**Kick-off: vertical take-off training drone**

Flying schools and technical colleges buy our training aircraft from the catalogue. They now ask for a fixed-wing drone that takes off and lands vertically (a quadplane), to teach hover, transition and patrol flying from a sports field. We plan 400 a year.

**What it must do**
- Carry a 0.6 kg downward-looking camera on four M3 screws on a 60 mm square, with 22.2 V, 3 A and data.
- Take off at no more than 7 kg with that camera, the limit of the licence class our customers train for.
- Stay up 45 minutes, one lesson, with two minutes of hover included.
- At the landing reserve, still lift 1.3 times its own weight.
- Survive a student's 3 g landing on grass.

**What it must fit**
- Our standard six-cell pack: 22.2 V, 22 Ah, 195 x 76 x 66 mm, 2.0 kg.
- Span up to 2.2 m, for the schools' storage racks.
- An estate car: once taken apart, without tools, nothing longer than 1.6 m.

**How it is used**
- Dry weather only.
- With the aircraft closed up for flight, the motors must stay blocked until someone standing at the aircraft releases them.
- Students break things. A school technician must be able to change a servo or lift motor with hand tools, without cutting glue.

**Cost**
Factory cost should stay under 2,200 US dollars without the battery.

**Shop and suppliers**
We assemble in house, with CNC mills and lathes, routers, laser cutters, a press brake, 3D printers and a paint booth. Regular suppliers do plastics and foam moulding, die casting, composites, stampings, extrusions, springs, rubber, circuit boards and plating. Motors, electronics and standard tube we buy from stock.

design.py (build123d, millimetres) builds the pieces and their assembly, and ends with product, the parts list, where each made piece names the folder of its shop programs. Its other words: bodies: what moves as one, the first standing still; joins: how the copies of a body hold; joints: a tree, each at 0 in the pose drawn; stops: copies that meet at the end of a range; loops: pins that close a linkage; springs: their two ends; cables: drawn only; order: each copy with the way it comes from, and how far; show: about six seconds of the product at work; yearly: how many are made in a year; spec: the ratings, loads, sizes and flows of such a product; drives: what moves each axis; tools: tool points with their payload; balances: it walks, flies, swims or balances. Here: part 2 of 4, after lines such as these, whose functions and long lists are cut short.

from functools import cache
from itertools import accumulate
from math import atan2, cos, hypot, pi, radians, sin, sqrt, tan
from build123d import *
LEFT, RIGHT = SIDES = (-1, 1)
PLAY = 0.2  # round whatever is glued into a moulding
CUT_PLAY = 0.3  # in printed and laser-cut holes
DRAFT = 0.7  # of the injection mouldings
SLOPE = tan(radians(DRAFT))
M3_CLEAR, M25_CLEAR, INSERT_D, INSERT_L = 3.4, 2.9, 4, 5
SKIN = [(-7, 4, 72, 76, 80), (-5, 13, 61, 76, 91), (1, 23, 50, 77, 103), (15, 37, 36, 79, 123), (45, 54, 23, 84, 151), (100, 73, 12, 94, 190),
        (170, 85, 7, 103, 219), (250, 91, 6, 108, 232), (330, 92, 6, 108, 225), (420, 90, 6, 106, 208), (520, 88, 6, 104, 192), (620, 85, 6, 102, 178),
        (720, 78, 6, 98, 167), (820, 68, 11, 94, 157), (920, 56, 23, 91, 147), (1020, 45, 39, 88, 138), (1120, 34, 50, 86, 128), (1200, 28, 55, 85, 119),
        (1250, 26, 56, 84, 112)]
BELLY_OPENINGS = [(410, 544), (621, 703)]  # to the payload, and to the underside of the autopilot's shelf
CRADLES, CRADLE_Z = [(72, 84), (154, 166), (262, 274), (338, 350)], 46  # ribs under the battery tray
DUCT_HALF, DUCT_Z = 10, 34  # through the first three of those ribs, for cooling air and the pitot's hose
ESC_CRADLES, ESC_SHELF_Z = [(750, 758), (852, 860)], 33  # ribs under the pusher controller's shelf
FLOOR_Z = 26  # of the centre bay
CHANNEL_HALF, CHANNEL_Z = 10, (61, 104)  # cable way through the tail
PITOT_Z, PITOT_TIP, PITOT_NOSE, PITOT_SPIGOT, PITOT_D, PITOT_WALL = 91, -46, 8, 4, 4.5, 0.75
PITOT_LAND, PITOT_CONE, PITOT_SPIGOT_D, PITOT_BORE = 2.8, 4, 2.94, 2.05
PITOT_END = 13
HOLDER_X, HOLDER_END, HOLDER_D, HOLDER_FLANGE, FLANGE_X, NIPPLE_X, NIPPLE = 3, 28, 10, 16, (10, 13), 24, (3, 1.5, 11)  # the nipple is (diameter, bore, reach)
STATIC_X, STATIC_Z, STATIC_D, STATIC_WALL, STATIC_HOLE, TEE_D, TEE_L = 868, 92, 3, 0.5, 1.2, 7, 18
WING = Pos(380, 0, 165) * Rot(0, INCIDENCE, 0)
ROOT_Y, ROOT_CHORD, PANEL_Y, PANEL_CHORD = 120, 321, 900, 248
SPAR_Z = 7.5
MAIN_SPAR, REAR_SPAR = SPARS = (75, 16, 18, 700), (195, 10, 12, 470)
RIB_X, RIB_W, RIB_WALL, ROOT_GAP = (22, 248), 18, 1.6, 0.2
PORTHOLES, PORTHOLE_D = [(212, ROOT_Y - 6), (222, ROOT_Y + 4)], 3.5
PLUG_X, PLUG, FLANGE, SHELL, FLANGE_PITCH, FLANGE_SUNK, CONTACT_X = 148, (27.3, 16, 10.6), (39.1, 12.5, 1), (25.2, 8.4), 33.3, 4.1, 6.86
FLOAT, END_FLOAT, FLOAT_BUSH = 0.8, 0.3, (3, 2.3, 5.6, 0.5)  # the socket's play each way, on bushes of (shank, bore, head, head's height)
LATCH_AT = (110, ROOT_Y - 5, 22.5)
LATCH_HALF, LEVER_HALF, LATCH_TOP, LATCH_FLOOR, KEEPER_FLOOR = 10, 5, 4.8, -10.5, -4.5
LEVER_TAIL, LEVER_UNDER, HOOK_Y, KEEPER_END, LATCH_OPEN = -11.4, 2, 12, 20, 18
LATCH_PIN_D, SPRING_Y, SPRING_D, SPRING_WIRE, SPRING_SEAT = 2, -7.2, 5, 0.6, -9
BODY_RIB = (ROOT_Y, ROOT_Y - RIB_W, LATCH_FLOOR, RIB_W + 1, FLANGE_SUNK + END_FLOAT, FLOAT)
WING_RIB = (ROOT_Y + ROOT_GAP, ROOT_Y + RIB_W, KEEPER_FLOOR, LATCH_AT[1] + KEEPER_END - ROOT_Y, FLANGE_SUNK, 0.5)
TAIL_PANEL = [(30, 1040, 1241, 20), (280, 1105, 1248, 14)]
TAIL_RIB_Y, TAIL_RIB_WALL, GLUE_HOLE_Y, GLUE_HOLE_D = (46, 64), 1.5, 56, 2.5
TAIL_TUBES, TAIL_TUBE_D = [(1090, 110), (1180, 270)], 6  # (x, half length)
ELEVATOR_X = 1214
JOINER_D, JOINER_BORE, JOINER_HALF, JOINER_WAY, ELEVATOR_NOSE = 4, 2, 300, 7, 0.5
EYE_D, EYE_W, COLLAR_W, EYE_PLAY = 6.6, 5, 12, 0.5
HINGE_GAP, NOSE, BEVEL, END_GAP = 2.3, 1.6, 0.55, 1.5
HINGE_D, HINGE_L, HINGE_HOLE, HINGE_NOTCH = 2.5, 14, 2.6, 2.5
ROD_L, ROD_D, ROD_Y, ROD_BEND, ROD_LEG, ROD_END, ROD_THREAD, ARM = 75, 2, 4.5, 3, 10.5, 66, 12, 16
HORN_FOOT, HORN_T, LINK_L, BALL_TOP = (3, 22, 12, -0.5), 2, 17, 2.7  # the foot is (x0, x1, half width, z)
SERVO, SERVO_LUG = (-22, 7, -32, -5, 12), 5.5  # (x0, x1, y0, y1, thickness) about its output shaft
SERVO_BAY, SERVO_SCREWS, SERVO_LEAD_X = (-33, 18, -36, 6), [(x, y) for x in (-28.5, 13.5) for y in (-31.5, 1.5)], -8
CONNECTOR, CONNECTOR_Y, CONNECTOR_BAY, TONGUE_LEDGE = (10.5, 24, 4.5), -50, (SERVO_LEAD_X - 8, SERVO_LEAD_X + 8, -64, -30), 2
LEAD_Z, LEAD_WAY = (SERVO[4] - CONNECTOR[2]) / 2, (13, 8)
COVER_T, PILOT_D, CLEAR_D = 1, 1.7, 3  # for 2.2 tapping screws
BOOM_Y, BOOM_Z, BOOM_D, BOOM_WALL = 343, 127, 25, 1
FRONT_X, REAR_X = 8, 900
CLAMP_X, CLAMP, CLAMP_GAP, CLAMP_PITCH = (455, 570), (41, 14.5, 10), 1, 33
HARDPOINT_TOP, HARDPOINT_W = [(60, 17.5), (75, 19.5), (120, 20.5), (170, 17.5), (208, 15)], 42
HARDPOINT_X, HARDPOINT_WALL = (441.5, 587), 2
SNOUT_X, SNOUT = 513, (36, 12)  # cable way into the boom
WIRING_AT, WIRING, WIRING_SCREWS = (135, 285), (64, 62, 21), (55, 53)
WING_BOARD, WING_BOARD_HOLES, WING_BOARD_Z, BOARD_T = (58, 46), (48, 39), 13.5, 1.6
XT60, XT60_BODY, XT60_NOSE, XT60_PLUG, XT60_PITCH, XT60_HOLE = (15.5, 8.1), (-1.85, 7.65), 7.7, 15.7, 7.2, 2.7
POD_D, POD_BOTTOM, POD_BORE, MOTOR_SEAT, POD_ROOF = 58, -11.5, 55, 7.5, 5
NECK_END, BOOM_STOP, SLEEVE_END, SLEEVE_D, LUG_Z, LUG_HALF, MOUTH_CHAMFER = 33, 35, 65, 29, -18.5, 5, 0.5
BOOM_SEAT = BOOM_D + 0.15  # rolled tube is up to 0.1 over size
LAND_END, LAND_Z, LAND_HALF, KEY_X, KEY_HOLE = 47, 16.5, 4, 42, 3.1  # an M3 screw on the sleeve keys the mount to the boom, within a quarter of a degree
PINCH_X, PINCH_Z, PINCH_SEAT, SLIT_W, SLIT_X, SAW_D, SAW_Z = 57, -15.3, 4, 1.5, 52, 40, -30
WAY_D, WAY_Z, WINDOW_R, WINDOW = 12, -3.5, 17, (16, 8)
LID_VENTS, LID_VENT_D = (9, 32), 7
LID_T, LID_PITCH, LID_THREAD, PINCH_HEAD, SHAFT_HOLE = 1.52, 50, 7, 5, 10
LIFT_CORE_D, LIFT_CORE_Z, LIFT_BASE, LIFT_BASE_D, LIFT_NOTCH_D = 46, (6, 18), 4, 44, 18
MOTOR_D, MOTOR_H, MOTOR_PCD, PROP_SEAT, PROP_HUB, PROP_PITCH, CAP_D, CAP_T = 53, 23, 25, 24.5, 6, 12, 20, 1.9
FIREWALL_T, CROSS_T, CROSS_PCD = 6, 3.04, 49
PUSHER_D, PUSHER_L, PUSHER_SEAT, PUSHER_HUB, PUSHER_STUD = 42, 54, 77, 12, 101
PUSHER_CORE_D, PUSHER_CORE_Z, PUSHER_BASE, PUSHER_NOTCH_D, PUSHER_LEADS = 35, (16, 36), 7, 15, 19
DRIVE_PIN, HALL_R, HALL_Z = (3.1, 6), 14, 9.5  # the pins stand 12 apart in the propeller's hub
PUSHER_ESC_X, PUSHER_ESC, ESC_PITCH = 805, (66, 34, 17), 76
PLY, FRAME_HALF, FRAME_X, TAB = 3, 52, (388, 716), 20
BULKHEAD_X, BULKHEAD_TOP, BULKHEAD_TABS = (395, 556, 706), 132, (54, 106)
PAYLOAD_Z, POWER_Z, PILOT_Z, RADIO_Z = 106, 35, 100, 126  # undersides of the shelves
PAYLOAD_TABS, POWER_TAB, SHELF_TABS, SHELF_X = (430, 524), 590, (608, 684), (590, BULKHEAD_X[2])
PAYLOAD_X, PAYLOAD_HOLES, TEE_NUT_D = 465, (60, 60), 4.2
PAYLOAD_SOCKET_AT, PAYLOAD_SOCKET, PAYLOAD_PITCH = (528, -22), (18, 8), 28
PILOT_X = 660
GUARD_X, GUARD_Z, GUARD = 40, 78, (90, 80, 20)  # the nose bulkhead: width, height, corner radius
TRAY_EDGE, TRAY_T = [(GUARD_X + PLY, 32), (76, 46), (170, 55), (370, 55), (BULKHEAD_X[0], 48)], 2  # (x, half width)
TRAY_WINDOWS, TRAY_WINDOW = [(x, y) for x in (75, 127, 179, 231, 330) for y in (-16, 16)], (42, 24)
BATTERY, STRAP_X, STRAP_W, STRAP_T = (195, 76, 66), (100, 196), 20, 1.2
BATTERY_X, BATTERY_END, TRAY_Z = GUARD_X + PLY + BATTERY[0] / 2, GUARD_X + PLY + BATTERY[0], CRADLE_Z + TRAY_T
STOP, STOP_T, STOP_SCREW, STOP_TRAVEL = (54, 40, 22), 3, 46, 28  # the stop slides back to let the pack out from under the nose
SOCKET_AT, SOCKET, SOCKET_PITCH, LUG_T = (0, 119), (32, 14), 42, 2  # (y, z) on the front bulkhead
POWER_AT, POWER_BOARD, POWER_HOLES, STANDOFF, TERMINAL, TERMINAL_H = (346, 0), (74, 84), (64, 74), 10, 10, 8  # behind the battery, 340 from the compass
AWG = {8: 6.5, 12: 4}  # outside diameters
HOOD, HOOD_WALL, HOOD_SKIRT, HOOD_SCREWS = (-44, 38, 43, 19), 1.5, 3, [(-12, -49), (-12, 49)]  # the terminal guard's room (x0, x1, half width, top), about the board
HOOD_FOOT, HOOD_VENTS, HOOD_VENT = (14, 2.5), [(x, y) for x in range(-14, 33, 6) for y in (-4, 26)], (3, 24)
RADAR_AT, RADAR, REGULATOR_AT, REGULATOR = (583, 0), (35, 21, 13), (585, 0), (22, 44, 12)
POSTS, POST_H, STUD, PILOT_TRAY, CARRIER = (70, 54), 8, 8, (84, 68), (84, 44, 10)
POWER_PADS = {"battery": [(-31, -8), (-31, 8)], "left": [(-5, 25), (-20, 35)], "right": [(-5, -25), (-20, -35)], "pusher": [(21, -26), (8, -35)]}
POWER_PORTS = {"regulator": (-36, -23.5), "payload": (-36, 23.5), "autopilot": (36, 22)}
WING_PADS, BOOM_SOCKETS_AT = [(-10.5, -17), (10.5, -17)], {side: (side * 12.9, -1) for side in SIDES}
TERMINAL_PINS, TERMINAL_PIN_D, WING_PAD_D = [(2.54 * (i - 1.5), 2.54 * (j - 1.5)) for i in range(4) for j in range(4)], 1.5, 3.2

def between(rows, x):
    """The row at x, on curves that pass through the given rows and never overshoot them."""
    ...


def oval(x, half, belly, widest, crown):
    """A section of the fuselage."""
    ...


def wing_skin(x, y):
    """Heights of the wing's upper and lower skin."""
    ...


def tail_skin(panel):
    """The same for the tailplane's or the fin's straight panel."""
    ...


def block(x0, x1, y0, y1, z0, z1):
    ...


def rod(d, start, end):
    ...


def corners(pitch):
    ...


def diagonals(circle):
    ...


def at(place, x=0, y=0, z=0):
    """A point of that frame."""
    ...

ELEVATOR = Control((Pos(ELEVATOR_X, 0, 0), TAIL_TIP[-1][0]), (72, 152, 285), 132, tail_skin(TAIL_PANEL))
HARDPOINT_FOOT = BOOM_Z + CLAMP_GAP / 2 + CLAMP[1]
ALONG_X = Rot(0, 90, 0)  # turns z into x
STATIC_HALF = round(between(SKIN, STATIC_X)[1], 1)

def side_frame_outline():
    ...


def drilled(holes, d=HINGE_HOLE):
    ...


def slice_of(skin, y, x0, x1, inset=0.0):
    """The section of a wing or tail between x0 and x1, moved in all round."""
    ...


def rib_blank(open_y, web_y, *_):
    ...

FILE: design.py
@cache
def rib_cores(open_y, web_y, latch_floor, latch_depth, sunk, play):
    """The rib's hollow, open toward the joint, and its seats for tubes, connector and latch. The two spars alone locate the wing."""
    skin, out = lambda x: wing_skin(x, ROOT_Y), 1 if open_y > web_y else -1
    across = lambda depth: Plane.XZ.offset(out * depth - open_y)
    floor, latch_x, latch_z = abs(open_y - web_y) - RIB_WALL, LATCH_AT[0], LATCH_AT[2] + latch_floor
    screws = [(PLUG_X + k * FLANGE_PITCH / 2, SPAR_Z) for k in SIDES]
    rounds = [(x, SPAR_Z, sleeve) for x, _, sleeve, _ in SPARS]
    with BuildPart() as room:
        loft([slice_of(skin, open_y + out, *RIB_X, RIB_WALL), slice_of(skin, web_y + out * RIB_WALL, *RIB_X, RIB_WALL + RIB_W * SLOPE)], ruled=True)
        with BuildSketch(across(floor)):
            for x, z, d in rounds:
                with Locations((x, z)):
                    Circle(d / 2 + 2)
                    Rectangle(RIB_WALL, 60)
            with Locations((PLUG_X, SPAR_Z)):
                Rectangle(PLUG[0] + 2 * (play + RIB_WALL + 0.3), PLUG[2] + 2 * (play + RIB_WALL + 0.3))
            with Locations(*screws):
                Circle(2.8)
            with Locations((latch_x, latch_z - RIB_WALL - 0.2)):
                Rectangle(2 * (LATCH_HALF + RIB_WALL + 0.5), 30, align=(Align.CENTER, Align.MIN))
        extrude(amount=-out * (floor + 1), taper=DRAFT, mode=Mode.SUBTRACT)
    with BuildPart() as seats:
        with BuildSketch(across(RIB_W + 1)):
            for x, z, d in rounds:
                with Locations((x, z)):
                    Circle((d + PLAY) / 2)
            with Locations((PLUG_X, SPAR_Z)):
                RectangleRounded(PLUG[0] + 2 * play, PLUG[2] + 2 * play, 1)
        extrude(amount=-out * (RIB_W + 2), taper=-DRAFT)
        with BuildSketch(across(sunk)):
            with Locations((PLUG_X, SPAR_Z)):
                Rectangle(FLANGE[0] + 4, FLANGE[1] + 5)
        extrude(amount=-out * (sunk + 1), taper=-DRAFT)
        with BuildSketch(across(sunk + 7)):
            with Locations(*screws):
                Circle(PILOT_D / 2 - 0.05)
        extrude(amount=-out * 8, taper=-DRAFT)
        with BuildSketch(across(latch_depth)):
            with Locations((latch_x, latch_z)):
                Rectangle(2 * (LATCH_HALF + PLAY), 25, align=(Align.CENTER, Align.MIN))
        extrude(amount=-out * (latch_depth + 1), taper=-DRAFT)
    return [*room.part.solids(), *seats.part.solids()]


def rib_port(open_y, web_y, *_):
    """The drilled hole in a rib's top skin, near its rear end."""
    x, y = next((x, y) for x, y in PORTHOLES if (y - open_y) * (y - web_y) < 0)
    return Vector(x, y, wing_skin(x, ROOT_Y)[0] + 0.5), Vector(0, 0, -1), 4.5


def root_rib(rib, side):
    with BuildPart() as piece:
        add(rib_blank(*rib))
        add([*rib_cores(*rib), *drilled([rib_port(*rib)], PORTHOLE_D)], mode=Mode.SUBTRACT)
        if side == LEFT:
            mirror(about=Plane.XZ, mode=Mode.REPLACE)
    return piece.part


def make_body_rib(side):
    return root_rib(BODY_RIB, side)


def make_wing_rib(side):
    return root_rib(WING_RIB, side)


def tail_slice(y, nose, inset):
    return slice_of(lambda x: tail_skin(TAIL_PANEL)(x, y), y, between(TAIL_PANEL, y)[1] + nose, ELEVATOR_X - HINGE_GAP, inset)


@cache
def tail_rib_blank():
    with BuildPart() as blank:
        loft([tail_slice(TAIL_RIB_Y[0], 0.3, 0), tail_slice(TAIL_RIB_Y[1], 0.3, RIB_W * SLOPE)], ruled=True)
    return blank.part


@cache
def tail_rib_cores():
    """Its hollow, open toward the fuselage, and the holes for the tubes and the servo's lead."""
    (root, end), wall = TAIL_RIB_Y, TAIL_RIB_WALL
    tubes = [(x, 0) for x, _ in TAIL_TUBES]
    with BuildPart() as room:
        loft([tail_slice(root - 1, 2, wall), tail_slice(end - wall, 2, wall + RIB_W * SLOPE)], ruled=True)
        with BuildSketch(Plane.XZ.offset(wall - end)):
            with Locations(*tubes):
                Circle(TAIL_TUBE_D / 2 + wall + 0.2)
                Rectangle(2 * wall + 1, 30)
        extrude(amount=end - wall - root + 1, taper=DRAFT, mode=Mode.SUBTRACT)
    with BuildPart() as holes:
        with BuildSketch(Plane.XZ.offset(-end - 1)):
            with Locations(*tubes):
                Circle((TAIL_TUBE_D + PLAY) / 2)
            with Locations((at(ELEVATOR.servo, SERVO_LEAD_X).X, 0)):
                SlotOverall(*LEAD_WAY)
        extrude(amount=end - root + 2, taper=-DRAFT)
    return [*room.part.solids(), *holes.part.solids()]


def glue_holes():
    """Drilled through both skins at each tube: (mouth, direction, depth)."""
    tops = [(x, tail_skin(TAIL_PANEL)(x, GLUE_HOLE_Y)[0] + 0.5) for x, _ in TAIL_TUBES]
    return [(Vector(x, GLUE_HOLE_Y, top), Vector(0, 0, -1), 2 * top + 1) for x, top in tops]


def make_tail_rib():
    """The tailplane's root; it is turned over for the left side."""
    with BuildPart() as rib:
        add(tail_rib_blank())
        add([*tail_rib_cores(), *drilled(glue_holes(), GLUE_HOLE_D)], mode=Mode.SUBTRACT)
    return rib.part


def hardpoint_side():
    """All that lies under the hardpoint's rim, which follows the wing's upper skin; z = 0 is its foot."""
    rim = [(p.X, p.Z - HARDPOINT_FOOT) for p in (at(WING, x, 0, z) for x, z in HARDPOINT_TOP)]
    with BuildSketch(Plane.XZ) as side:
        Polygon((400, -50), (640, -50), (640, rim[-1][1]), *rim[::-1], (400, rim[0][1]), align=None)
    return side.sketch


def hardpoint_box(inset):
    (x0, x1), high = HARDPOINT_X, 42
    with BuildPart() as box:
        with BuildSketch(Plane.XY.offset(inset)):
            with Locations(((x0 + x1) / 2, 0)):
                RectangleRounded(x1 - x0 - 2 * inset, HARDPOINT_W - 1 - 2 * inset, 3 - inset)
        extrude(amount=high, taper=-DRAFT)
    return box.part


@cache
def hardpoint_blank():
    with BuildPart() as blank:
        add(hardpoint_box(0))
        extrude(hardpoint_side(), HARDPOINT_W, both=True, mode=Mode.INTERSECT)
        with BuildSketch():
            with Locations((SNOUT_X, 0)):
                RectangleRounded(SNOUT[0] - 2 * PLAY, SNOUT[1] - 2 * PLAY, 3)
        extrude(amount=-5, taper=DRAFT)
    return blank.part


@cache
def hardpoint_room():
    """Its hollow round the bosses, the inserts' holes and the snout's bore."""
    screws = [(x, side * CLAMP_PITCH / 2) for x in CLAMP_X for side in SIDES]
    with BuildPart() as room:
        add(hardpoint_box(HARDPOINT_WALL))
        with BuildSketch():
            with Locations(*screws):
                Circle(INSERT_D + 0.3)
        extrude(amount=8, taper=DRAFT, mode=Mode.SUBTRACT)
        with BuildSketch(Plane.XY.offset(-1)):
            with Locations(*screws):
                Circle(INSERT_D / 2)
        extrude(amount=10)
        with BuildSketch(Plane.XY.offset(-6)):
            with Locations((SNOUT_X, 0)):
                RectangleRounded(SNOUT[0] - 3, SNOUT[1] - 3, 1.7)
        extrude(amount=9, taper=-DRAFT)
    return room.part


def hardpoint_windows():
    """Through both side walls: the sleeves' holes and the wires' window."""
    with BuildSketch(Plane(Pos(0, 0, -HARDPOINT_FOOT) * WING * Plane.XZ.location)) as windows:
        for x, _, sleeve, _ in SPARS:
            with Locations((x, SPAR_Z)):
                Circle((sleeve + PLAY) / 2)
        with Locations((WIRING_AT[0], 4.5)):
            RectangleRounded(64, 20, 5)
    return windows.sketch


def make_hardpoint():
    """A box round both spar sleeves whose foot carries the boom clamps; its snout keys the boom and leads the wires in."""
    with BuildPart() as box:
        add(hardpoint_blank())
        add(hardpoint_room(), mode=Mode.SUBTRACT)
        extrude(hardpoint_windows(), HARDPOINT_W, both=True, mode=Mode.SUBTRACT)
    return box.part


@cache
def wiring_frame_blank():
    """Its corner bosses are cored from the roof."""
    with BuildPart() as blank:
        with BuildSketch():
            RectangleRounded(*WIRING[:2], 5)
        extrude(amount=WIRING[2], taper=DRAFT)
        with BuildSketch(Plane.XY.offset(7)):
            with Locations(*corners((WIRING_SCREWS[0] + 1, WIRING_SCREWS[1] + 1))):
                Circle(1.7)
        extrude(amount=WIRING[2], taper=-DRAFT, mode=Mode.SUBTRACT)
    return blank.part


@cache
def wiring_frame_room():
    (x, y, z), wall = WIRING, 1.5
    with BuildPart() as room:
        with BuildSketch(Plane.XY.offset(-1)):
            Rectangle(x - 2 * wall, y - 2 * wall)
        extrude(amount=z - wall + 1, taper=DRAFT)
        with BuildSketch(Plane.XY.offset(z - wall)):  # bosses for the cover's screws
            with Locations(*corners((x - 6, y - 6))):
                RectangleRounded(8.4, 8.4, 2.7)
        extrude(amount=wall - z - 1, taper=DRAFT, mode=Mode.SUBTRACT)
        with BuildSketch(Plane.XY.offset(-1)):  # notches for the wires
            Rectangle(x - 20, y + 4)
        extrude(amount=z - wall - 1, taper=DRAFT)
        with BuildSketch(Plane.XY.offset(z - wall)):
            with Locations(*corners(WING_BOARD_HOLES)):
                Circle(2.6)
        extrude(amount=WING_BOARD_Z + wall - z, taper=DRAFT, mode=Mode.SUBTRACT)
        with BuildSketch(Plane.XY.offset(z - wall)):
            RectangleRounded(WING_BOARD_HOLES[0] - 10, WING_BOARD_HOLES[1] - 4, 4)
        extrude(amount=wall + 1, taper=DRAFT)
        for holes, mouth in ((WIRING_SCREWS, 0), (WING_BOARD_HOLES, WING_BOARD_Z)):
            with BuildSketch(Plane.XY.offset(mouth - 1)):
                with Locations(*corners(holes)):
                    Circle(PILOT_D / 2 + 0.05)
            extrude(amount=9, taper=DRAFT)
    return room.part


def make_wiring_frame():
    """Carries a wing's terminal board, and takes the screws of its cover."""
    with BuildPart() as frame:
        add(wiring_frame_blank())
        add(wiring_frame_room(), mode=Mode.SUBTRACT)
    return frame.part


@cache
def guard_blank():
    """With a foot on each side."""
    (x0, x1, half, top), wall, (foot_l, foot_t) = HOOD, HOOD_WALL, HOOD_FOOT
    with BuildPart() as blank:
        with BuildSketch(Plane.XY.offset(-STANDOFF)):
            with Locations(((x0 + x1) / 2, 0)):
                RectangleRounded(x1 - x0 + 2 * wall, 2 * (half + wall), 1.5 * wall)
        extrude(amount=STANDOFF + top + wall, taper=DRAFT)
        with BuildSketch(Plane.XY.offset(-STANDOFF)):
            with Locations((HOOD_SCREWS[1][0], 0)):
                RectangleRounded(foot_l, 2 * HOOD_SCREWS[1][1] + 9, 3)
        extrude(amount=foot_t, taper=DRAFT)
    return blank.part


def guard_notches(notches):
    """Each is (place along the wall, width, height of its round end's centre), and is open below."""
    with BuildSketch() as sketch:
        for u, width, z in notches:
            r, flare = width / 2, (z + STANDOFF) * SLOPE
            with Locations((u, 0)):
                Polygon((-r - flare, -STANDOFF), (r + flare, -STANDOFF), (r, z), (-r, z), align=None)
            with Locations((u, z)):
                Circle(r)
    return sketch.sketch


@cache
def guard_room():
    (x0, x1, half, top), wall = HOOD, HOOD_WALL
    (battery_x, _), (pusher_x, pusher_y), (return_x, _) = POWER_PADS["battery"][0], *POWER_PADS["pusher"]
    sleeve = lambda u, gauge: (u, AWG[gauge] + 3, BOARD_T + TERMINAL_H + AWG[gauge] / 2)
    with BuildPart() as room:
        with BuildSketch(Plane.XY.offset(-STANDOFF)):
            with Locations(((x0 + x1) / 2, 0)):
                RectangleRounded(x1 - x0, 2 * half, wall / 2)
        extrude(amount=STANDOFF + top, taper=DRAFT)
        with BuildSketch(Plane.XY.offset(-STANDOFF)):  # both ends are open low down, for the air
            with Locations(((x0 + x1) / 2, 0)):
                Rectangle(x1 - x0 + 4 * wall, 2 * half)
        extrude(amount=STANDOFF + HOOD_SKIRT, taper=DRAFT)
        # notches: aft for the battery's and the wings' wires, ahead for the autopilot's plug, to the right for the pusher's wires
        aft = [sleeve(y, 8 if name == "battery" else 12) for name in ("battery", "left", "right") for _, y in POWER_PADS[name]]
        for plane, notches in ((Plane.YZ.offset(x0), aft), (Plane.YZ.offset(x1), [(POWER_PORTS["autopilot"][1], 12, BOARD_T + 2)]),
                               (Plane.XZ.offset(half), [sleeve(x, 12) for x in (pusher_x, return_x)])):
            extrude(plane * guard_notches(notches), 1.5 * wall, both=True)
        with BuildSketch(Plane.XY.offset(top)):  # ribs between plus and minus
            with Locations((battery_x + TERMINAL / 2, 0)):
                Rectangle(battery_x + TERMINAL / 2 - x0 + wall, wall, align=(Align.MAX, Align.CENTER))
            with Locations(((pusher_x + return_x) / 2, pusher_y)):
                Rectangle(wall, half + pusher_y + wall, align=(Align.CENTER, Align.MAX))
        extrude(amount=BOARD_T + TERMINAL_H / 2 - top, taper=DRAFT, mode=Mode.SUBTRACT)
        with BuildSketch(Plane.XY.offset(top)):
            with Locations(*HOOD_VENTS):
                SlotOverall(*HOOD_VENT[::-1], rotation=90)
        extrude(amount=wall, taper=DRAFT)
    return room.part


def guard_holes():
    """For its screws, and for the tee nuts' barrels, which stand 1 proud of the tray."""
    with BuildPart() as holes:
        for d, depth in ((M3_CLEAR, HOOD_FOOT[1]), (TEE_NUT_D + 2 * CUT_PLAY, PLY - TRAY_T + PLAY)):
            with BuildSketch(Plane.XY.offset(-STANDOFF)):
                with Locations(*HOOD_SCREWS):
                    Circle(d / 2)
            extrude(amount=depth)
    return holes.part.solids()


def make_terminal_guard():
    """About the power board. It drops over the bolted lugs, and keeps hands and tools off them; a notch holds each lug's sleeve."""
    with BuildPart() as guard:
        add(guard_blank())
        add([guard_room(), *guard_holes()], mode=Mode.SUBTRACT)
    return guard.part


def make_servo_frame():
    """Holds a servo by its case and lugs; it is turned over for the left wing."""
    (x0, x1, y0, y1, thick), wall = SERVO, 1.8
    middle, top = (x0 + x1) / 2, SERVO_BAY[3] - wall - 0.5

    with BuildPart() as frame:
        with BuildSketch():
            for grow, mode in ((PLAY + wall, Mode.ADD), (PLAY, Mode.SUBTRACT)):
                with Locations((middle, (y0 + top) / 2)):
                    Rectangle(x1 - x0 + 2 * grow, top - y0 + 2 * grow, mode=mode)
                with Locations((middle, y1 - 6)):  # round the lugs
                    Rectangle(x1 - x0 + 2 * (SERVO_LUG + grow), 2 + 2 * grow, mode=mode)
            for x, y in SERVO_SCREWS:
                with Locations((x, y)):
                    Circle(2.6)
                with Locations((x + (3 if x < middle else -3), y)):
                    Rectangle(4, wall)
            with Locations((SERVO_LEAD_X, y0)):
                Rectangle(5, 10, mode=Mode.SUBTRACT)
        extrude(amount=thick / 2, taper=DRAFT)
        with BuildSketch():
            with Locations(*SERVO_SCREWS):
                Circle(PILOT_D / 2 - 0.05)
        extrude(amount=thick / 2, taper=-DRAFT, mode=Mode.SUBTRACT)
        mirror(about=Plane.XY)
    return frame.part


# ================================================================ printed nylon fittings
def make_latch_body():
    """The lever lies shut on its front wall, and open on the step under its tail."""
    back, front = ROOT_Y - RIB_W - LATCH_AT[1], ROOT_Y - LATCH_AT[1]
    step = LEVER_TAIL * sin(radians(LATCH_OPEN)) + LEVER_UNDER * cos(radians(LATCH_OPEN))
    well = SPRING_Y - SPRING_D / 2 - 0.5
    with BuildPart() as body:
        with BuildSketch(Plane.YZ):
            Polygon((back, LATCH_FLOOR), (front, LATCH_FLOOR), (front, LATCH_TOP), (back, LATCH_TOP), align=None)
            Circle((LATCH_PIN_D + CUT_PLAY) / 2, mode=Mode.SUBTRACT)
        extrude(amount=LATCH_HALF, both=True)
        with BuildSketch(Plane.YZ):
            Polygon((back, step), (well, step), (well, SPRING_SEAT + 1.5), (front - 1.6, SPRING_SEAT + 1.5), (front - 1.6, LEVER_UNDER), (front, LEVER_UNDER),
                    (front, 10), (back, 10), align=None)
        extrude(amount=LEVER_HALF + 0.3, both=True, mode=Mode.SUBTRACT)
        with BuildSketch(Plane.XY.offset(SPRING_SEAT)):
            with Locations((0, SPRING_Y)):
                Circle(SPRING_D / 2 + 0.3)
        extrude(amount=2, mode=Mode.SUBTRACT)
    return body.part


def make_latch_lever():
    """The hook's ramp rides over the keeper as the wing slides home. The tail lies below the skin, where a hand that carries the aircraft doesn't press it."""
    top, tail = LATCH_TOP + 1, LATCH_TOP - 0.5
    with BuildPart() as lever:
        with BuildSketch(Plane.YZ):
            Polygon((LEVER_TAIL, LEVER_UNDER), (-3.4, LEVER_UNDER), (-2.6, 0), (2.6, 0), (3, LEVER_UNDER), (HOOK_Y, LEVER_UNDER), (HOOK_Y, -0.6), (HOOK_Y + 1.2, -0.6),
                    (HOOK_Y + 5.5, 3), (HOOK_Y + 5.5, top - 1), (HOOK_Y + 4.5, top), (1, top), (-3, tail), (LEVER_TAIL, tail), align=None)
            Circle(2.7)
            Circle(LATCH_PIN_D / 2 + PLAY, mode=Mode.SUBTRACT)
            with Locations(*[(LEVER_TAIL + y, tail) for y in (1.5, 4, 6.5)]):  # finger grip
                Circle(0.5)
        extrude(amount=LEVER_HALF, both=True)
        with Locations((0, SPRING_Y, LEVER_UNDER)):  # pip for the spring
            Cone(1.3, 1.7, 2, align=(Align.CENTER, Align.CENTER, Align.MAX))
    return lever.part


def make_latch_keeper():
    front, ledge = ROOT_Y + ROOT_GAP - LATCH_AT[1], LEVER_UNDER - 0.2
    with BuildPart() as keeper:
        with BuildSketch(Plane.YZ):
            Polygon((front, KEEPER_FLOOR), (KEEPER_END, KEEPER_FLOOR), (KEEPER_END, LATCH_TOP), (front, LATCH_TOP), align=None)
        extrude(amount=LATCH_HALF, both=True)
        with BuildSketch(Plane.YZ):
            Polygon((front, ledge - 1.2), (front + 1.5, ledge), (HOOK_Y - 0.3, ledge), (HOOK_Y - 0.3, -2.5), (KEEPER_END - 1.8, -2.5), (KEEPER_END - 1.8, 10), (front, 10), align=None)
        extrude(amount=LEVER_HALF + 0.4, both=True, mode=Mode.SUBTRACT)
    return keeper.part


def make_latch_spring():
    with BuildPart() as spring:
        with BuildSketch():
            Circle(SPRING_D / 2)
            Circle(SPRING_D / 2 - SPRING_WIRE, mode=Mode.SUBTRACT)
        extrude(amount=LEVER_UNDER - SPRING_SEAT)
    return spring.part


def make_horn():
    """Its foot is wide enough for the foam to bear a stalled servo."""
    x0, x1, half, z = HORN_FOOT
    with BuildPart() as horn:
        with BuildSketch(Plane.XZ):
            Polygon((x0, z), (x0, -8), (-2.4, 2.5 - ARM), (2.7, -ARM - 2.2), (x1, z - 2.2), (x1, z), align=None)
            with Locations((0, -ARM)):
                Circle(3.6)
                Circle((ROD_D + CUT_PLAY) / 2, mode=Mode.SUBTRACT)
        extrude(amount=HORN_T / 2, both=True)
        add(block(x0, x1, -half, half, z - 2.2, z))
    return horn.part


def make_elevator_horn():
    """The same with a collar that is bonded round the torque tube."""
    with BuildPart() as horn:
        add(make_horn())
        with BuildSketch(Plane.XZ):
            Circle(EYE_D / 2)
            Polygon((0, 0), (0, -EYE_D / 2), (EYE_D, HORN_FOOT[3] - 2.2), (EYE_D, HORN_FOOT[3]), align=None)
            Circle((JOINER_D + PLAY) / 2, mode=Mode.SUBTRACT)
        extrude(amount=COLLAR_W / 2, both=True)
    return horn.part


def make_elevator_eye():
    """A bearing of the torque tube; its shank is glued into the tailplane."""
    with BuildPart() as eye:
        add(rod(HINGE_D, (-HINGE_L, 0, 0), (-JOINER_D / 2 - 0.5, 0, 0)))
        with BuildSketch(Plane.XZ):
            Circle(EYE_D / 2)
            Circle((JOINER_D + CUT_PLAY) / 2, mode=Mode.SUBTRACT)
        extrude(amount=EYE_W / 2, both=True)
        chamfer(eye.edges().filter_by(GeomType.CIRCLE).filter_by(lambda edge: abs(edge.radius - (JOINER_D + CUT_PLAY) / 2) < 0.01), 0.3)
    return eye.part


def make_battery_stop():
    """Bears on the pack's rear face; a thumb screw clamps it to the tray."""
    length, width, high = STOP
    with BuildPart() as stop:
        with BuildSketch(Plane.XZ):
            Polygon((0, 0), (length, 0), (length, STOP_T), (3 * STOP_T, STOP_T), (STOP_T, 3 * STOP_T), (STOP_T, high), (0, high), align=None)
        extrude(amount=width / 2, both=True)
        with BuildSketch():
            with Locations((STOP_SCREW - STOP_TRAVEL / 2, 0)):
                SlotCenterToCenter(STOP_TRAVEL, TEE_NUT_D + 2 * CUT_PLAY)
        extrude(amount=STOP_T, mode=Mode.SUBTRACT)
    return stop.part


def make_firewall():
    """Caps the tail end; two cheeks are glued into the cable way."""
    _, half, belly, axis, crown = SKIN[-1]
    low, high = CHANNEL_Z[0] - axis + PLAY, CHANNEL_Z[1] - axis - PLAY
    with BuildPart() as wall:
        extrude(Face(oval(0, half, belly - axis, 0, crown - axis)), FIREWALL_T, dir=(1, 0, 0))
        with BuildSketch(Plane.YZ):
            with Locations(*[(side * (CHANNEL_HALF - 1 - PLAY / 2), (low + high) / 2) for side in SIDES]):
                Rectangle(2, high - low)
        extrude(amount=-28)
        with BuildSketch(Plane.YZ):
            with Locations((0, -1.5)):
                RectangleRounded(2 * CHANNEL_HALF - 4.4, 42, 2)
            with Locations(*diagonals(CROSS_PCD)):
                Circle(INSERT_D / 2)
        extrude(amount=FIREWALL_T, mode=Mode.SUBTRACT)
        with BuildSketch(Plane.YZ.offset(FIREWALL_T)):  # room for the heads of the motor's screws
            Circle(MOTOR_PCD / 2 + 4)
        extrude(amount=-2.5, mode=Mode.SUBTRACT)
    return wall.part


def make_pitot_holder():
    """Along x. The probe ends inside it; its blunt end faces the nose bulkhead, and its nipple points down."""
    r, flange, seat, bore = HOLDER_D / 2, HOLDER_FLANGE / 2, (PITOT_D + CUT_PLAY) / 2, PITOT_D / 2 - PITOT_WALL
    with BuildPart() as holder:
        with BuildSketch():
            Polygon((HOLDER_X, seat), (PITOT_END, seat), (PITOT_END, bore), (NIPPLE_X + 2, bore), (NIPPLE_X + 2, 0), (HOLDER_END, 0), (HOLDER_END, r),
                    (FLANGE_X[1], r), (FLANGE_X[1], flange), (FLANGE_X[0], flange), (FLANGE_X[0], r), (HOLDER_X, r), align=None)
        revolve(axis=Axis.X)
        add(rod(NIPPLE[0], (NIPPLE_X, 0, -3), (NIPPLE_X, 0, -NIPPLE[2])))
        add(rod(NIPPLE[1], (NIPPLE_X, 0, 0), (NIPPLE_X, 0, -NIPPLE[2])), mode=Mode.SUBTRACT)
    return holder.part


def make_static_tee():
    """Glued over the static tube's cross hole; it takes the mean of both flanks, so that sideslip cancels."""
    with BuildPart() as tee:
        Cylinder(TEE_D / 2, TEE_L)
        add(rod(NIPPLE[0], (0, 0, 0), (-NIPPLE[2], 0, 0)))
        Hole((STATIC_D + CUT_PLAY) / 2)
        add(rod(NIPPLE[1], (0, 0, 0), (-NIPPLE[2], 0, 0)), mode=Mode.SUBTRACT)
    return tee.part

# ================================================================ plywood and sheet
def make_side_frame():
    """Flat: its y is the aircraft's z."""
    shelves = [*((x, PAYLOAD_Z) for x in PAYLOAD_TABS), (POWER_TAB, POWER_Z), *((x, z) for x in SHELF_TABS for z in (PILOT_Z, RADIO_Z))]
    with BuildPart() as frame:
        with BuildSketch():
            add(side_frame_outline())
            for x, _, sleeve, _ in SPARS:
                with Locations((at(WING, x, 0, SPAR_Z).X, at(WING, x, 0, SPAR_Z).Z)):
                    Circle((sleeve + CUT_PLAY) / 2, mode=Mode.SUBTRACT)
            with Locations(*[(x + PLY / 2, z) for x in BULKHEAD_X for z in BULKHEAD_TABS]):
                Rectangle(PLY + CUT_PLAY, TAB + CUT_PLAY, mode=Mode.SUBTRACT)
            with Locations(*[(x, z + PLY / 2) for x, z in shelves]):
                Rectangle(TAB + CUT_PLAY, PLY + CUT_PLAY, mode=Mode.SUBTRACT)
            for x0, x1, z0, z1 in (*((*x, *z) for x in ((408, 472), (482, 546)) for z in ((40, 98), (117, 137))), (570, 696, 45, 92)):
                with Locations(((x0 + x1) / 2, (z0 + z1) / 2)):
                    RectangleRounded(x1 - x0, z1 - z0, 9, mode=Mode.SUBTRACT)
        extrude(amount=PLY)
    return frame.part


def bulkhead_outline(sill, lintel):
    with BuildSketch() as outline:
        with Locations((0, (FLOOR_Z + BULKHEAD_TOP) / 2)):
            Rectangle(2 * FRAME_HALF, BULKHEAD_TOP - FLOOR_Z)
        with Locations(*[(0, z) for z in BULKHEAD_TABS]):
            Rectangle(2 * (FRAME_HALF + PLY), TAB)
        with Locations((0, (sill + lintel) / 2)):
            RectangleRounded(2 * FRAME_HALF - 18, lintel - sill, 8, mode=Mode.SUBTRACT)
    return outline.sketch


def make_bulkhead():
    with BuildPart() as bulkhead:
        extrude(bulkhead_outline(FLOOR_Z + 12, BULKHEAD_TOP - 9), PLY)
    return bulkhead.part


def make_front_bulkhead():
    """Takes the battery tray's tabs and the battery socket."""
    with BuildPart() as bulkhead:
        with BuildSketch():
            add(bulkhead_outline(CRADLE_Z + 10, BULKHEAD_TOP - 26))
            with Locations(*[(side * FRAME_HALF / 2, CRADLE_Z + TRAY_T / 2) for side in SIDES]):
                Rectangle(TAB + CUT_PLAY, PLY, mode=Mode.SUBTRACT)
            with Locations(SOCKET_AT):
                Rectangle(SOCKET[0] + CUT_PLAY, SOCKET[1] + CUT_PLAY, mode=Mode.SUBTRACT)
                with GridLocations(SOCKET_PITCH, 1, 2, 1):
                    Circle(M3_CLEAR / 2, mode=Mode.SUBTRACT)
        extrude(amount=PLY)
    return bulkhead.part


def make_nose_bulkhead():
    """The pack's front stop, and its guard against a pitot that is pushed in; the hose passes the notch in its foot."""
    with BuildPart() as bulkhead:
        with BuildSketch():
            with Locations((0, GUARD_Z)):
                RectangleRounded(*GUARD)
            with Locations((0, CRADLE_Z)):
                RectangleRounded(2 * DUCT_HALF, 20, 3, align=(Align.CENTER, Align.MAX), mode=Mode.SUBTRACT)
        extrude(amount=PLY)
    return bulkhead.part


def make_controller_shelf():
    """Carries the pusher's controller in the cooling air, and keeps its heat off the foam."""
    with BuildPart() as plate:
        with BuildSketch():
            RectangleRounded(ESC_CRADLES[1][1] - ESC_CRADLES[0][0], PUSHER_ESC[1], 3)
            RectangleRounded(PUSHER_ESC[0] - 14, PUSHER_ESC[1] - 14, 5, mode=Mode.SUBTRACT)
            with GridLocations(ESC_PITCH, 1, 2, 1):
                Circle((TEE_NUT_D + CUT_PLAY) / 2, mode=Mode.SUBTRACT)
        extrude(amount=PLY)
    return plate.part


def shelf(x0, x1, tabs, windows, screws=(), nuts=(), slots=()):
    """A plywood shelf between the side frames; windows and slots are (x, y, length, width)."""
    with BuildPart() as plate:
        with BuildSketch():
            with Locations(((x0 + x1) / 2, 0)):
                Rectangle(x1 - x0 - 2 * CUT_PLAY, 2 * FRAME_HALF)
            with Locations(*[(x, 0) for x in tabs]):
                Rectangle(TAB, 2 * (FRAME_HALF + PLY))
            for x, y, length, width in windows:
                with Locations((x, y)):
                    RectangleRounded(length, width, 5, mode=Mode.SUBTRACT)
            for point, d in [*((point, M3_CLEAR) for point in screws), *((point, TEE_NUT_D + CUT_PLAY) for point in nuts)]:
                with Locations(point):
                    Circle(d / 2, mode=Mode.SUBTRACT)
            for x, y, length, width in slots:
                with Locations((x, y)):
                    Rectangle(length + CUT_PLAY, width + CUT_PLAY, mode=Mode.SUBTRACT)
        extrude(amount=PLY)
    return plate.part


def make_payload_deck():
    """The payload's bracket is screwed up into its four tee nuts, through the belly hatch; the payload's socket hangs behind them. The harness rises through its front window."""
    x, y = PAYLOAD_SOCKET_AT
    windows = [(415, 0, 22, 80), (420, 0, 32, 32), (PAYLOAD_X, 0, 44, 80), (x - 2, -y, 40, 40)]
    return shelf(BULKHEAD_X[0] + PLY, BULKHEAD_X[1], PAYLOAD_TABS, windows, [(x, y + k * PAYLOAD_PITCH / 2) for k in SIDES],
                 nuts=[(PAYLOAD_X + u, v) for u, v in corners(PAYLOAD_HOLES)], slots=[(x, y, *PAYLOAD_SOCKET[::-1])])


def make_power_shelf():
    """For regulator and radar."""
    return shelf(BULKHEAD_X[1] + PLY, BELLY_OPENINGS[1][0], [POWER_TAB], [(REGULATOR_AT[0], side * 36, 32, 18) for side in SIDES])


def make_autopilot_shelf():
    return shelf(*SHELF_X, SHELF_TABS, [(PILOT_X, 0, 50, 80), (606, 0, 18, 80)], [(PILOT_X + x, y) for x, y in corners(POSTS)])


def make_radio_shelf():
    """Two rails for the radios, joined in front only, so that nothing lies over the autopilot; they are notched over its dampers' nuts."""
    return shelf(*SHELF_X, SHELF_TABS, [(PILOT_X, 0, CARRIER[0] + 38, CARRIER[1] + 6), *((PILOT_X + x, 0, 12, POSTS[1] + 12) for x in (-POSTS[0] / 2, POSTS[0] / 2))])


def make_autopilot_tray():
    with BuildPart() as tray:
        with BuildSketch():
            RectangleRounded(*PILOT_TRAY, 7)
            RectangleRounded(CARRIER[0] - 24, CARRIER[1] - 18, 6, mode=Mode.SUBTRACT)
            with Locations(*corners(POSTS)):
                Circle(M3_CLEAR / 2, mode=Mode.SUBTRACT)
        extrude(amount=PLY)
    return tray.part


def make_battery_tray():
    x1 = TRAY_EDGE[-1][0]
    with BuildPart() as tray:
        with BuildSketch():
            Polygon(*[(x, -y) for x, y in TRAY_EDGE], *TRAY_EDGE[::-1], align=None)
            with Locations(*[(x1, side * FRAME_HALF / 2) for side in SIDES]):
                Rectangle(2 * PLY, TAB)
            with Locations(*[(x, side * (BATTERY[1] / 2 + 1.5)) for x in STRAP_X for side in SIDES]):
                RectangleRounded(STRAP_W + 16, 4, 1, mode=Mode.SUBTRACT)
            with Locations(*TRAY_WINDOWS):
                RectangleRounded(*TRAY_WINDOW, 6, mode=Mode.SUBTRACT)
            with Locations((BATTERY_END + STOP_SCREW, 0), *[(POWER_AT[0] - x, y) for x, y in HOOD_SCREWS]):
                Circle((TEE_NUT_D + CUT_PLAY) / 2, mode=Mode.SUBTRACT)
            with Locations(*[(POWER_AT[0] + x, y) for x, y in corners(POWER_HOLES)]):
                Circle(M3_CLEAR / 2, mode=Mode.SUBTRACT)
        extrude(amount=TRAY_T)
    return tray.part


def make_servo_cover():
    """Its tongue, over the servo's connector, lies sunk in the skin on a ledge of foam."""
    x0, x1, y0, y1 = SERVO_BAY
    with BuildPart() as cover:
        with BuildSketch(Plane.XY.offset(-COVER_T / 2)):
            with Locations(((x0 + x1) / 2, (y0 + y1) / 2)):
                RectangleRounded(x1 - x0, y1 - y0, 3)
            x0, x1, y0, y1 = CONNECTOR_BAY
            with Locations(((x0 + x1) / 2, (y0 + y1) / 2)):
                RectangleRounded(x1 - x0 + 2 * TONGUE_LEDGE, y1 - y0 + 2 * TONGUE_LEDGE, 3)
            SlotOverall(20, 5, mode=Mode.SUBTRACT)
            with Locations(*SERVO_SCREWS):
                Circle(CLEAR_D / 2, mode=Mode.SUBTRACT)
        extrude(amount=COVER_T)
    return cover.part


def make_wiring_cover():
    with BuildPart() as cover:
        with BuildSketch():
            RectangleRounded(*WIRING[:2], 3)
            with Locations(*corners(WIRING_SCREWS)):
                Circle(CLEAR_D / 2, mode=Mode.SUBTRACT)
        extrude(amount=COVER_T)
    return cover.part


def bare_board(size, *holes):
    """Holes are (diameter, points)."""
    with BuildPart() as board:
        with BuildSketch():
            RectangleRounded(*size, 3)
            for d, points in holes:
                with Locations(*points):
                    Circle(d / 2, mode=Mode.SUBTRACT)
        extrude(amount=BOARD_T)
    return board.part


def make_power_board():
    return bare_board(POWER_BOARD, (3.2, corners(POWER_HOLES)), (TERMINAL_PIN_D, [(x + u, y + v) for pads in POWER_PADS.values() for x, y in pads for u, v in TERMINAL_PINS]))


def boom_poles(side):
    """The plus and the minus pin of a boom socket, on the wing board."""
    x, y = BOOM_SOCKETS_AT[side]
    return [(x + k * XT60_PITCH / 2, y) for k in SIDES]


def make_wing_board():
    return bare_board(WING_BOARD, (2.7, corners(WING_BOARD_HOLES)), (WING_PAD_D, WING_PADS), (XT60_HOLE, [pin for side in SIDES for pin in boom_poles(side)]))


# ================================================================ metal pieces
def mount_plan():
    """Pod, neck and sleeve, seen from above."""
    with BuildSketch() as plan:
        Circle(POD_D / 2)
        Rectangle(SLEEVE_END, SLEEVE_D, align=(Align.MIN, Align.CENTER))
        fillet(plan.vertices().filter_by(lambda v: 0 < v.X < POD_D / 2 - 1), 7)
    return plan.sketch


def mount_cavity():
    """The controller's room, round the bosses of the lid's screws."""
    with BuildSketch() as cavity:
        Circle(POD_BORE / 2)
        with Locations(*[(0, side * LID_PITCH / 2) for side in SIDES]):
            Circle(3.5, mode=Mode.SUBTRACT)
        fillet(cavity.vertices().filter_by(lambda v: abs(v.X) < 5 and abs(v.Y) > LID_PITCH / 2), 3.5)
    return cavity.sketch


def sleeve_flat(half, z):
    """The corners, from left to right, of a flat at z whose flanks run tangent into the sleeve's round."""
    r, reach = SLEEVE_D / 2, hypot(half, z)
    slack = sqrt(reach**2 - r**2)
    touch = ((r * half + slack * abs(z)) * r / reach**2, (r * abs(z) - slack * half) * r / reach**2 * z / abs(z))
    return [(-touch[0], touch[1]), (-half, z), (half, z), touch]


def sleeve_section():
    """Round, with a keel for the pinch screw."""
    keel = sleeve_flat(LUG_HALF, LUG_Z)
    with BuildSketch() as section:
        with BuildLine():
            Polyline(*keel)
            ThreePointArc(keel[-1], (0, SLEEVE_D / 2), keel[0])
        make_face()
    return section.sketch


def land_section():
    """On top of the sleeve, next to the pod, for the key screw."""
    with BuildSketch() as section:
        Polygon(*sleeve_flat(LAND_HALF, LAND_Z)[::-1], align=None)
    return section.sketch


def mount_windows():
    """Under the openings in the motor's base: cooling air rises through all four, and the leads come down through the outer one."""
    with BuildSketch() as windows:
        with PolarLocations(WINDOW_R, 4):
            SlotOverall(*WINDOW, rotation=90)
    return windows.sketch


def make_motor_mount():
    """About the motor's axis and the boom's, with the sleeve toward +x. The motor stands free on its flat top."""
    with BuildPart() as mount:
        with BuildSketch(Plane.XY.offset(POD_BOTTOM)):
            add(mount_plan())
            with Locations((NECK_END, 0)):
                Rectangle(40, 40, align=(Align.MIN, Align.CENTER), mode=Mode.SUBTRACT)
        extrude(amount=MOTOR_SEAT - POD_BOTTOM)
        for section, end in ((sleeve_section(), SLEEVE_END), (land_section(), LAND_END)):
            with BuildSketch(Plane.YZ.offset(NECK_END)):
                add(section)
            extrude(amount=end - NECK_END)
        with BuildSketch(Plane.XY.offset(POD_BOTTOM)):
            add(mount_cavity())
        extrude(amount=POD_ROOF - POD_BOTTOM, mode=Mode.SUBTRACT)
        # the motor's face: four M3 on a 25 circle, room for its shaft, windows for air and leads
        with BuildSketch(Plane.XY.offset(POD_ROOF)):
            Circle(SHAFT_HOLE / 2)
            with Locations(*diagonals(MOTOR_PCD)):
                Circle(M3_CLEAR / 2)
            add(mount_windows())
        extrude(amount=MOTOR_SEAT - POD_ROOF, mode=Mode.SUBTRACT)
        with BuildSketch(Plane.XY.offset(POD_BOTTOM)):
            with Locations(*[(0, side * LID_PITCH / 2) for side in SIDES]):
                Circle(2.5 / 2)
        extrude(amount=LID_THREAD, mode=Mode.SUBTRACT)
        # seat of the 25 mm boom, and the wires' way
        add(rod(BOOM_SEAT, (BOOM_STOP, 0, 0), (SLEEVE_END, 0, 0)), mode=Mode.SUBTRACT)
        chamfer(mount.edges().filter_by(GeomType.CIRCLE).group_by(Axis.X)[-1].sort_by(SortBy.RADIUS)[0], MOUTH_CHAMFER)
        add(rod(WAY_D, (POD_BORE / 2 - 3, 0, WAY_Z), (BOOM_STOP, 0, WAY_Z)), mode=Mode.SUBTRACT)
        add(rod(3, (KEY_X, 0, 0), (KEY_X, 0, LAND_Z)), mode=Mode.SUBTRACT)  # M3 for the key screw
        # slit and M2.5 pinch screw
        with BuildSketch(Plane.XZ):
            with Locations((SLIT_X + 15, SAW_Z)):
                SlotCenterToCenter(30, SAW_D)
        extrude(amount=SLIT_W / 2, both=True, mode=Mode.SUBTRACT)
        for d, y0, y1 in ((PINCH_HEAD, -SLEEVE_D / 2, -PINCH_SEAT), (M25_CLEAR, -PINCH_SEAT, 0), (2.5, 0, SLEEVE_D / 2)):
            add(rod(d, (PINCH_X, y0, PINCH_Z), (PINCH_X, y1, PINCH_Z)), mode=Mode.SUBTRACT)
    return mount.part


def make_mount_lid():
    """Closes the pod and cools the controller that is taped to it."""
    with BuildPart() as lid:
        with BuildSketch():
            Circle(POD_D / 2)
            with Locations(*[(0, side * LID_PITCH / 2) for side in SIDES]):
                Circle(M25_CLEAR / 2, mode=Mode.SUBTRACT)
            with GridLocations(*LID_VENTS, 4, 2):  # the motor draws its air through them, past the controller
                Circle(LID_VENT_D / 2, mode=Mode.SUBTRACT)
        extrude(amount=LID_T)
    return lid.part


def clamp_outline():
    with BuildSketch() as outline:
        with Locations((0, CLAMP_GAP / 2)):
            RectangleRounded(*CLAMP[:2], 1, align=(Align.CENTER, Align.MIN))
        Circle(BOOM_D / 2, mode=Mode.SUBTRACT)
    return outline.sketch


def make_boom_clamp():
    """One half; two screws draw a pair shut on the 25 mm boom."""
    with BuildPart() as clamp:
        extrude(clamp_outline(), CLAMP[2])
        with BuildSketch(Plane.XZ):
            with Locations(*[(side * CLAMP_PITCH / 2, CLAMP[2] / 2) for side in SIDES]):
                Circle(M3_CLEAR / 2)
        extrude(amount=-20, mode=Mode.SUBTRACT)
    return clamp.part


def make_motor_cross():
    """The 3520 motor's face: four M3 on a 25 circle."""
    with BuildPart() as cross:
        with BuildSketch() as outline:
            Circle(MOTOR_PCD / 2 + 3.5)
            for angle in (45, -45):
                SlotCenterToCenter(CROSS_PCD, 9, rotation=angle)
            fillet(outline.vertices().filter_by(lambda v: hypot(v.X, v.Y) < CROSS_PCD / 2 - 5 and min(abs(v.X), abs(v.Y)) > 1), 2)
            Circle(SHAFT_HOLE / 2, mode=Mode.SUBTRACT)
            with Locations(*diagonals(MOTOR_PCD), *diagonals(CROSS_PCD)):
                Circle(M3_CLEAR / 2, mode=Mode.SUBTRACT)
        extrude(amount=CROSS_T)
    return cross.part


def make_propeller_cap():
    with BuildPart() as cap:
        with BuildSketch():
            Circle(CAP_D / 2)
            Circle(2.1, mode=Mode.SUBTRACT)
            with GridLocations(1, PROP_PITCH, 1, 2):
                Circle(1.6, mode=Mode.SUBTRACT)
        extrude(amount=CAP_T)
    return cap.part


def make_pitot_tip():
    """Its nose is at z = 0; the spigot is glued into the tube."""
    r, spigot, bore = PITOT_D / 2, PITOT_SPIGOT_D / 2, PITOT_BORE / 2
    with BuildPart() as tip:
        with BuildSketch(Plane.XZ):
            Polygon((bore, 0), (PITOT_LAND / 2, 0), (r, -PITOT_CONE), (r, -PITOT_NOSE), (spigot, -PITOT_NOSE), (spigot, -PITOT_NOSE - PITOT_SPIGOT),
                    (bore, -PITOT_NOSE - PITOT_SPIGOT), align=None)
        revolve(axis=Axis.Z)
    return tip.part


def tube(d, bore, z0, z1):
    with BuildPart() as length:
        with BuildSketch(Plane.XY.offset(z0)):
            Circle(d / 2)
            Circle(bore / 2, mode=Mode.SUBTRACT)
        extrude(amount=z1 - z0)
    return length.part


def make_pitot_tube():
    """It takes the total pressure only."""
    return tube(PITOT_D, PITOT_D - 2 * PITOT_WALL, PITOT_TIP + PITOT_NOSE, PITOT_END)


def make_static_tube():
    """Across the tail boom; its open ends lie flush in the flanks."""
    with BuildPart() as static:
        add(tube(STATIC_D, STATIC_D - 2 * STATIC_WALL, -STATIC_HALF, STATIC_HALF))
        add(rod(STATIC_HOLE, (-STATIC_D, 0, 0), (STATIC_D, 0, 0)), mode=Mode.SUBTRACT)
    return static.part


def make_pushrod():
    """Its leg stands in the servo's arm, on the y axis; the far end is threaded M2 for the ball link."""
    with BuildPart() as pushrod:
        with BuildLine() as path:
            FilletPolyline((0, ROD_Y - ROD_LEG), (0, ROD_Y), (ROD_END, ROD_Y), radius=ROD_BEND)
        with BuildSketch(Plane.XZ.offset(ROD_LEG - ROD_Y)):
            Circle(ROD_D / 2)
        sweep(path=path.line)
    return pushrod.part


# ================================================================ bought units
BASE, HANG = (Align.CENTER, Align.CENTER, Align.MIN), (Align.CENTER, Align.CENTER, Align.MAX)


def make_carbon_tube(d, bore, half):
    return tube(d, bore, -half, half)


def make_boom():
    """Along the aircraft's x, with the wires' slot and the holes for the mounts' key screws in one line on top."""
    with BuildPart() as boom:
        add(tube(BOOM_D, BOOM_D - 2 * BOOM_WALL, FRONT_X + BOOM_STOP, REAR_X - BOOM_STOP).moved(ALONG_X))
        with BuildSketch():
            with Locations((SNOUT_X, 0)):
                RectangleRounded(*SNOUT, 3)
            with Locations((FRONT_X + KEY_X, 0), (REAR_X - KEY_X, 0)):
                Circle(KEY_HOLE / 2)
        extrude(amount=BOOM_D, mode=Mode.SUBTRACT)
    return boom.part


def make_box(length, width, height):
    """A cased unit that stands on z = 0."""
    with BuildPart() as unit:
        Box(length, width, height, align=BASE)
        fillet(unit.edges().filter_by(Axis.Z), min(2, width / 4))
    return unit.part


def make_stator(d, notch_d, core_d, core_z, base, bearing_d, hall=False):
    """An outrunner's fixed part: base with four M3 and four openings for air and leads, bearing tube, twelve wound teeth."""
    with BuildPart() as stator:
        with BuildSketch():
            Circle(d / 2)
            with PolarLocations(d / 2, 4):
                Circle(notch_d / 2, mode=Mode.SUBTRACT)
            with Locations(*diagonals(MOTOR_PCD)):
                Circle(1.5, mode=Mode.SUBTRACT)
        extrude(amount=base)
        Cylinder(bearing_d / 2 + 1.5, core_z[1] + 1.5, align=BASE)
        with BuildSketch(Plane.XY.offset(core_z[0])):
            Circle(core_d / 2)
            with PolarLocations(core_d / 2, 12, 15):
                Rectangle(core_d / 2, 1.6, mode=Mode.SUBTRACT)
        extrude(amount=core_z[1] - core_z[0])
        with Locations((0, 0, sum(core_z) / 2)):
            with PolarLocations(core_d * 0.36, 12):
                Box(core_d * 0.18, core_d * 0.11, core_z[1] - core_z[0] + 3)
        Hole(bearing_d / 2)
        if hall:
            with Locations((-HALL_R, 0, base)):
                Box(3, 4, 2 * (HALL_Z - base), align=BASE)
    return stator.part


def bell(d, z0, z1, lid, core_d, core_z):
    """An outrunner's bell with its cooling windows and fourteen magnets."""
    with BuildPart() as rotor:
        with BuildSketch(Plane.XZ) as section:
            Polygon((d / 2 - 1.2, z0), (d / 2, z0), (d / 2, z1), (0, z1), (0, z1 - lid), (d / 2 - 1.2, z1 - lid), align=None)
            chamfer(section.vertices().group_by(Axis.X)[-1].sort_by(Axis.Y)[-1], lid / 2)
        revolve(axis=Axis.Z)
        with Locations((0, 0, z1)):
            with PolarLocations(d * 0.32, 6):
                Cylinder(d * 0.075, lid, align=HANG, mode=Mode.SUBTRACT)
        with Locations((0, 0, core_z[0])):
            with PolarLocations(core_d / 2 + 0.3, 14):
                Box((d - core_d) / 2 - 1.1, d * 0.14, core_z[1] - core_z[0], align=(Align.MIN, Align.CENTER, Align.MIN))
    return rotor.part


def make_lift_rotor():
    """With a 4 mm shaft that pilots the propeller, and two M3, 12 apart."""
    with BuildPart() as rotor:
        add(bell(MOTOR_D, 4.5, MOTOR_H, 3, LIFT_CORE_D, LIFT_CORE_Z))
        with Locations((0, 0, PROP_SEAT)):
            Cylinder(CAP_D / 2, 3, align=HANG)
            with GridLocations(1, PROP_PITCH, 1, 2):
                Hole(1.5, 5)
        add(rod(4, (0, 0, -1), (0, 0, PROP_SEAT + PROP_HUB + 1)))
        add(rod(6.5, (0, 0, -1), (0, 0, 0)))  # clip under the lower bearing
        add(rod(5.5, (0, 0, LIFT_CORE_Z[1] + 1.5), (0, 0, MOTOR_H - 1)))
    return rotor.part


def make_pusher_rotor():
    """With an M6 stud and a driver whose two pins key the propeller. Of two index magnets in the skirt, one faces the Hall sensor whichever way round the blades lie level."""
    with BuildPart() as rotor:
        add(bell(PUSHER_D, 7.5, PUSHER_L, 8, PUSHER_CORE_D, PUSHER_CORE_Z))
        with BuildSketch(Plane.XZ):
            Polygon((0, -1), (4, -1), (4, 0), (2.5, 0), (2.5, PUSHER_CORE_Z[1] + 1.5), (3.4, PUSHER_CORE_Z[1] + 1.5), (3.4, PUSHER_L - 1), (10, PUSHER_L - 1), (10, PUSHER_L + 4),
                    (6, PUSHER_L + 13), (6, PUSHER_SEAT - 4), (8, PUSHER_SEAT - 3), (8, PUSHER_SEAT), (3, PUSHER_SEAT), (3, PUSHER_STUD), (0, PUSHER_STUD), align=None)
        revolve(axis=Axis.Z)
        with Locations(*[(k * PROP_PITCH / 2, 0, PUSHER_SEAT) for k in SIDES]):
            Cylinder(DRIVE_PIN[0] / 2, DRIVE_PIN[1], align=BASE)
        with Locations(*[(k * (PUSHER_D / 2 - 2.5), 0, HALL_Z) for k in SIDES]):
            Box(3, 3, 3)
    return rotor.part


def make_bearing(bore, d, width):
    with BuildPart() as bearing:
        add(tube(d, bore + 0.04, 0, width))
        for z in (0, width - 0.3):  # shields
            add(tube(d - 1.6, bore + 1.6, z, z + 0.3), mode=Mode.SUBTRACT)
    return bearing.part


def make_propeller(rows, hand, hub_d, hub_h, bore, screws=0):
    """Two blades along x; hand 1 pushes air toward -z when it turns anticlockwise about z."""
    sections = []
    for k in range(14):
        r, chord, thick, angle = between(rows, rows[0][0] + (rows[-1][0] - rows[0][0]) * (1 - cos(k * pi / 13)) / 2)
        plane = Plane((r, 0, hub_h / 2), (0, cos(radians(angle)), hand * sin(radians(angle))), (1, 0, 0))
        back = [(chord / 2 * cos(t), thick / 2 * sin(t) * (1 + 0.3 * hand * cos(t))) for t in (j * pi / 6 for j in range(7))]
        sections.append(Wire([Edge.make_spline([plane.from_local_coords((u, side * v)) for u, v in back], parameters=list(range(7))) for side in (1, -1)]))
    blade = Solid.make_loft(sections)
    with BuildPart() as propeller:
        Cylinder(hub_d / 2, hub_h, rotation=(0, 0, 90), align=BASE)
        with PolarLocations(0, 2):
            add(blade)
        Hole(bore / 2)
        if screws:
            with GridLocations(1, screws, 1, 2):
                Hole(1.6)
    return propeller.part


def make_servo():
    x0, x1, y0, y1, thick = SERVO
    with BuildPart() as case:
        add(block(x0, x1, y0, y1, -thick / 2, thick / 2))
        fillet(case.edges().filter_by(Axis.Y), 1)
        add(block(x0 - SERVO_LUG, x1 + SERVO_LUG, y1 - 7, y1 - 5, -thick / 2, thick / 2))
        add(rod(5, (0, y1 - 6, 0), (0, y1, 0)), mode=Mode.SUBTRACT)
    return case.part


def make_servo_arm():
    with BuildPart() as arm:
        with BuildSketch(Plane.XZ):
            Circle(3.8)
            with Locations((0, -ARM / 2)):
                SlotCenterToCenter(ARM, 5.5, rotation=90)
            with Locations((0, -ARM)):
                Circle(ROD_D / 2 + 0.03, mode=Mode.SUBTRACT)
        extrude(amount=HORN_T / 2, both=True)
        add(rod(4.9, (0, SERVO[3] - 6, 0), (0, 2.5, 0)))  # splined shaft and its screw
    return arm.part


def make_hinge_fork():
    with BuildPart() as fork:
        with BuildSketch(Plane.XZ):
            Circle(1.8)
            Rectangle(HINGE_GAP, HINGE_D, align=(Align.MAX, Align.CENTER))
        extrude(amount=2.2, both=True)
        Box(3.8, 1.7, 4, mode=Mode.SUBTRACT)
        add([rod(1.2, (0, -2, 0), (0, 2, 0)), rod(HINGE_D, (-HINGE_L, 0, 0), (-2, 0, 0))])
    return fork.part


def make_hinge_eye():
    with BuildPart() as eye:
        with BuildSketch(Plane.XZ):
            Circle(1.8)
            Rectangle(3, 2, align=(Align.MIN, Align.CENTER))
            Circle(0.63, mode=Mode.SUBTRACT)
        extrude(amount=0.8, both=True)
        add(rod(HINGE_D, (HINGE_NOTCH, 0, 0), (HINGE_L, 0, 0)))
    return eye.part


def make_link_socket():
    with BuildPart() as socket:
        Cylinder(3.7, 3, rotation=(90, 0, 0))
        add(rod(4.2, (-LINK_L, 0, 0), (-3, 0, 0)))
        Sphere(2.43, mode=Mode.SUBTRACT)
        add(rod(ROD_D, (-LINK_L, 0, 0), (-5, 0, 0)), mode=Mode.SUBTRACT)
    return socket.part


def make_link_ball():
    with BuildPart() as ball:
        Sphere(2.4)
        add(rod(3.4, (0, HORN_T / 2 - ROD_Y, 0), (0, BALL_TOP, 0)))
        add(rod(4.8, (0, HORN_T / 2 - ROD_Y, 0), (0, -BALL_TOP, 0)))
        add(rod(2.05, (0, -5, 0), (0, 5, 0)), mode=Mode.SUBTRACT)
    return ball.part


def d_shape(grow):
    with BuildSketch() as shape:
        Trapezoid(SHELL[0] + 2 * grow, SHELL[1] + 2 * grow, 80)
        fillet(shape.vertices(), 2.4 + grow)
    return shape.sketch


def make_wing_connector(male):
    """Two power and five signal contacts. The rib's face is at y = 0, and a plug's pins point toward -y."""
    back, front = 1 if male else -1, FLANGE_SUNK - FLANGE[2]
    face, mating = Plane.XZ.offset(-back * front), (0, -back, 0)
    with BuildPart() as connector:
        with BuildSketch(face):
            RectangleRounded(*FLANGE[:2], 1)
            with GridLocations(FLANGE_PITCH, 1, 2, 1):
                Circle(1.55 if male else FLOAT_BUSH[0] / 2 + FLOAT, mode=Mode.SUBTRACT)
        extrude(amount=-FLANGE[2], dir=mating)
        with BuildSketch(face):
            RectangleRounded(PLUG[0], PLUG[2], 2)
        extrude(amount=front - PLUG[1], dir=mating)
        with BuildSketch(face):
            add(d_shape(0.4) - d_shape(0) if male else d_shape(-0.2))
            contacts = Mode.ADD if male else Mode.SUBTRACT
            with GridLocations(2 * CONTACT_X, 1, 2, 1):
                Circle(1.8 if male else 1.85, mode=contacts)
            with Locations((-2.8, 1.4), (0, 1.4), (2.8, 1.4), (-1.4, -1.4), (1.4, -1.4)):
                Circle(0.5 if male else 0.55, mode=contacts)
        extrude(amount=5.9, dir=mating)
        if not male:  # lead-in
            chamfer(connector.faces().sort_by(Axis.Y)[-1].outer_wire().edges(), FLOAT)
    return connector.part
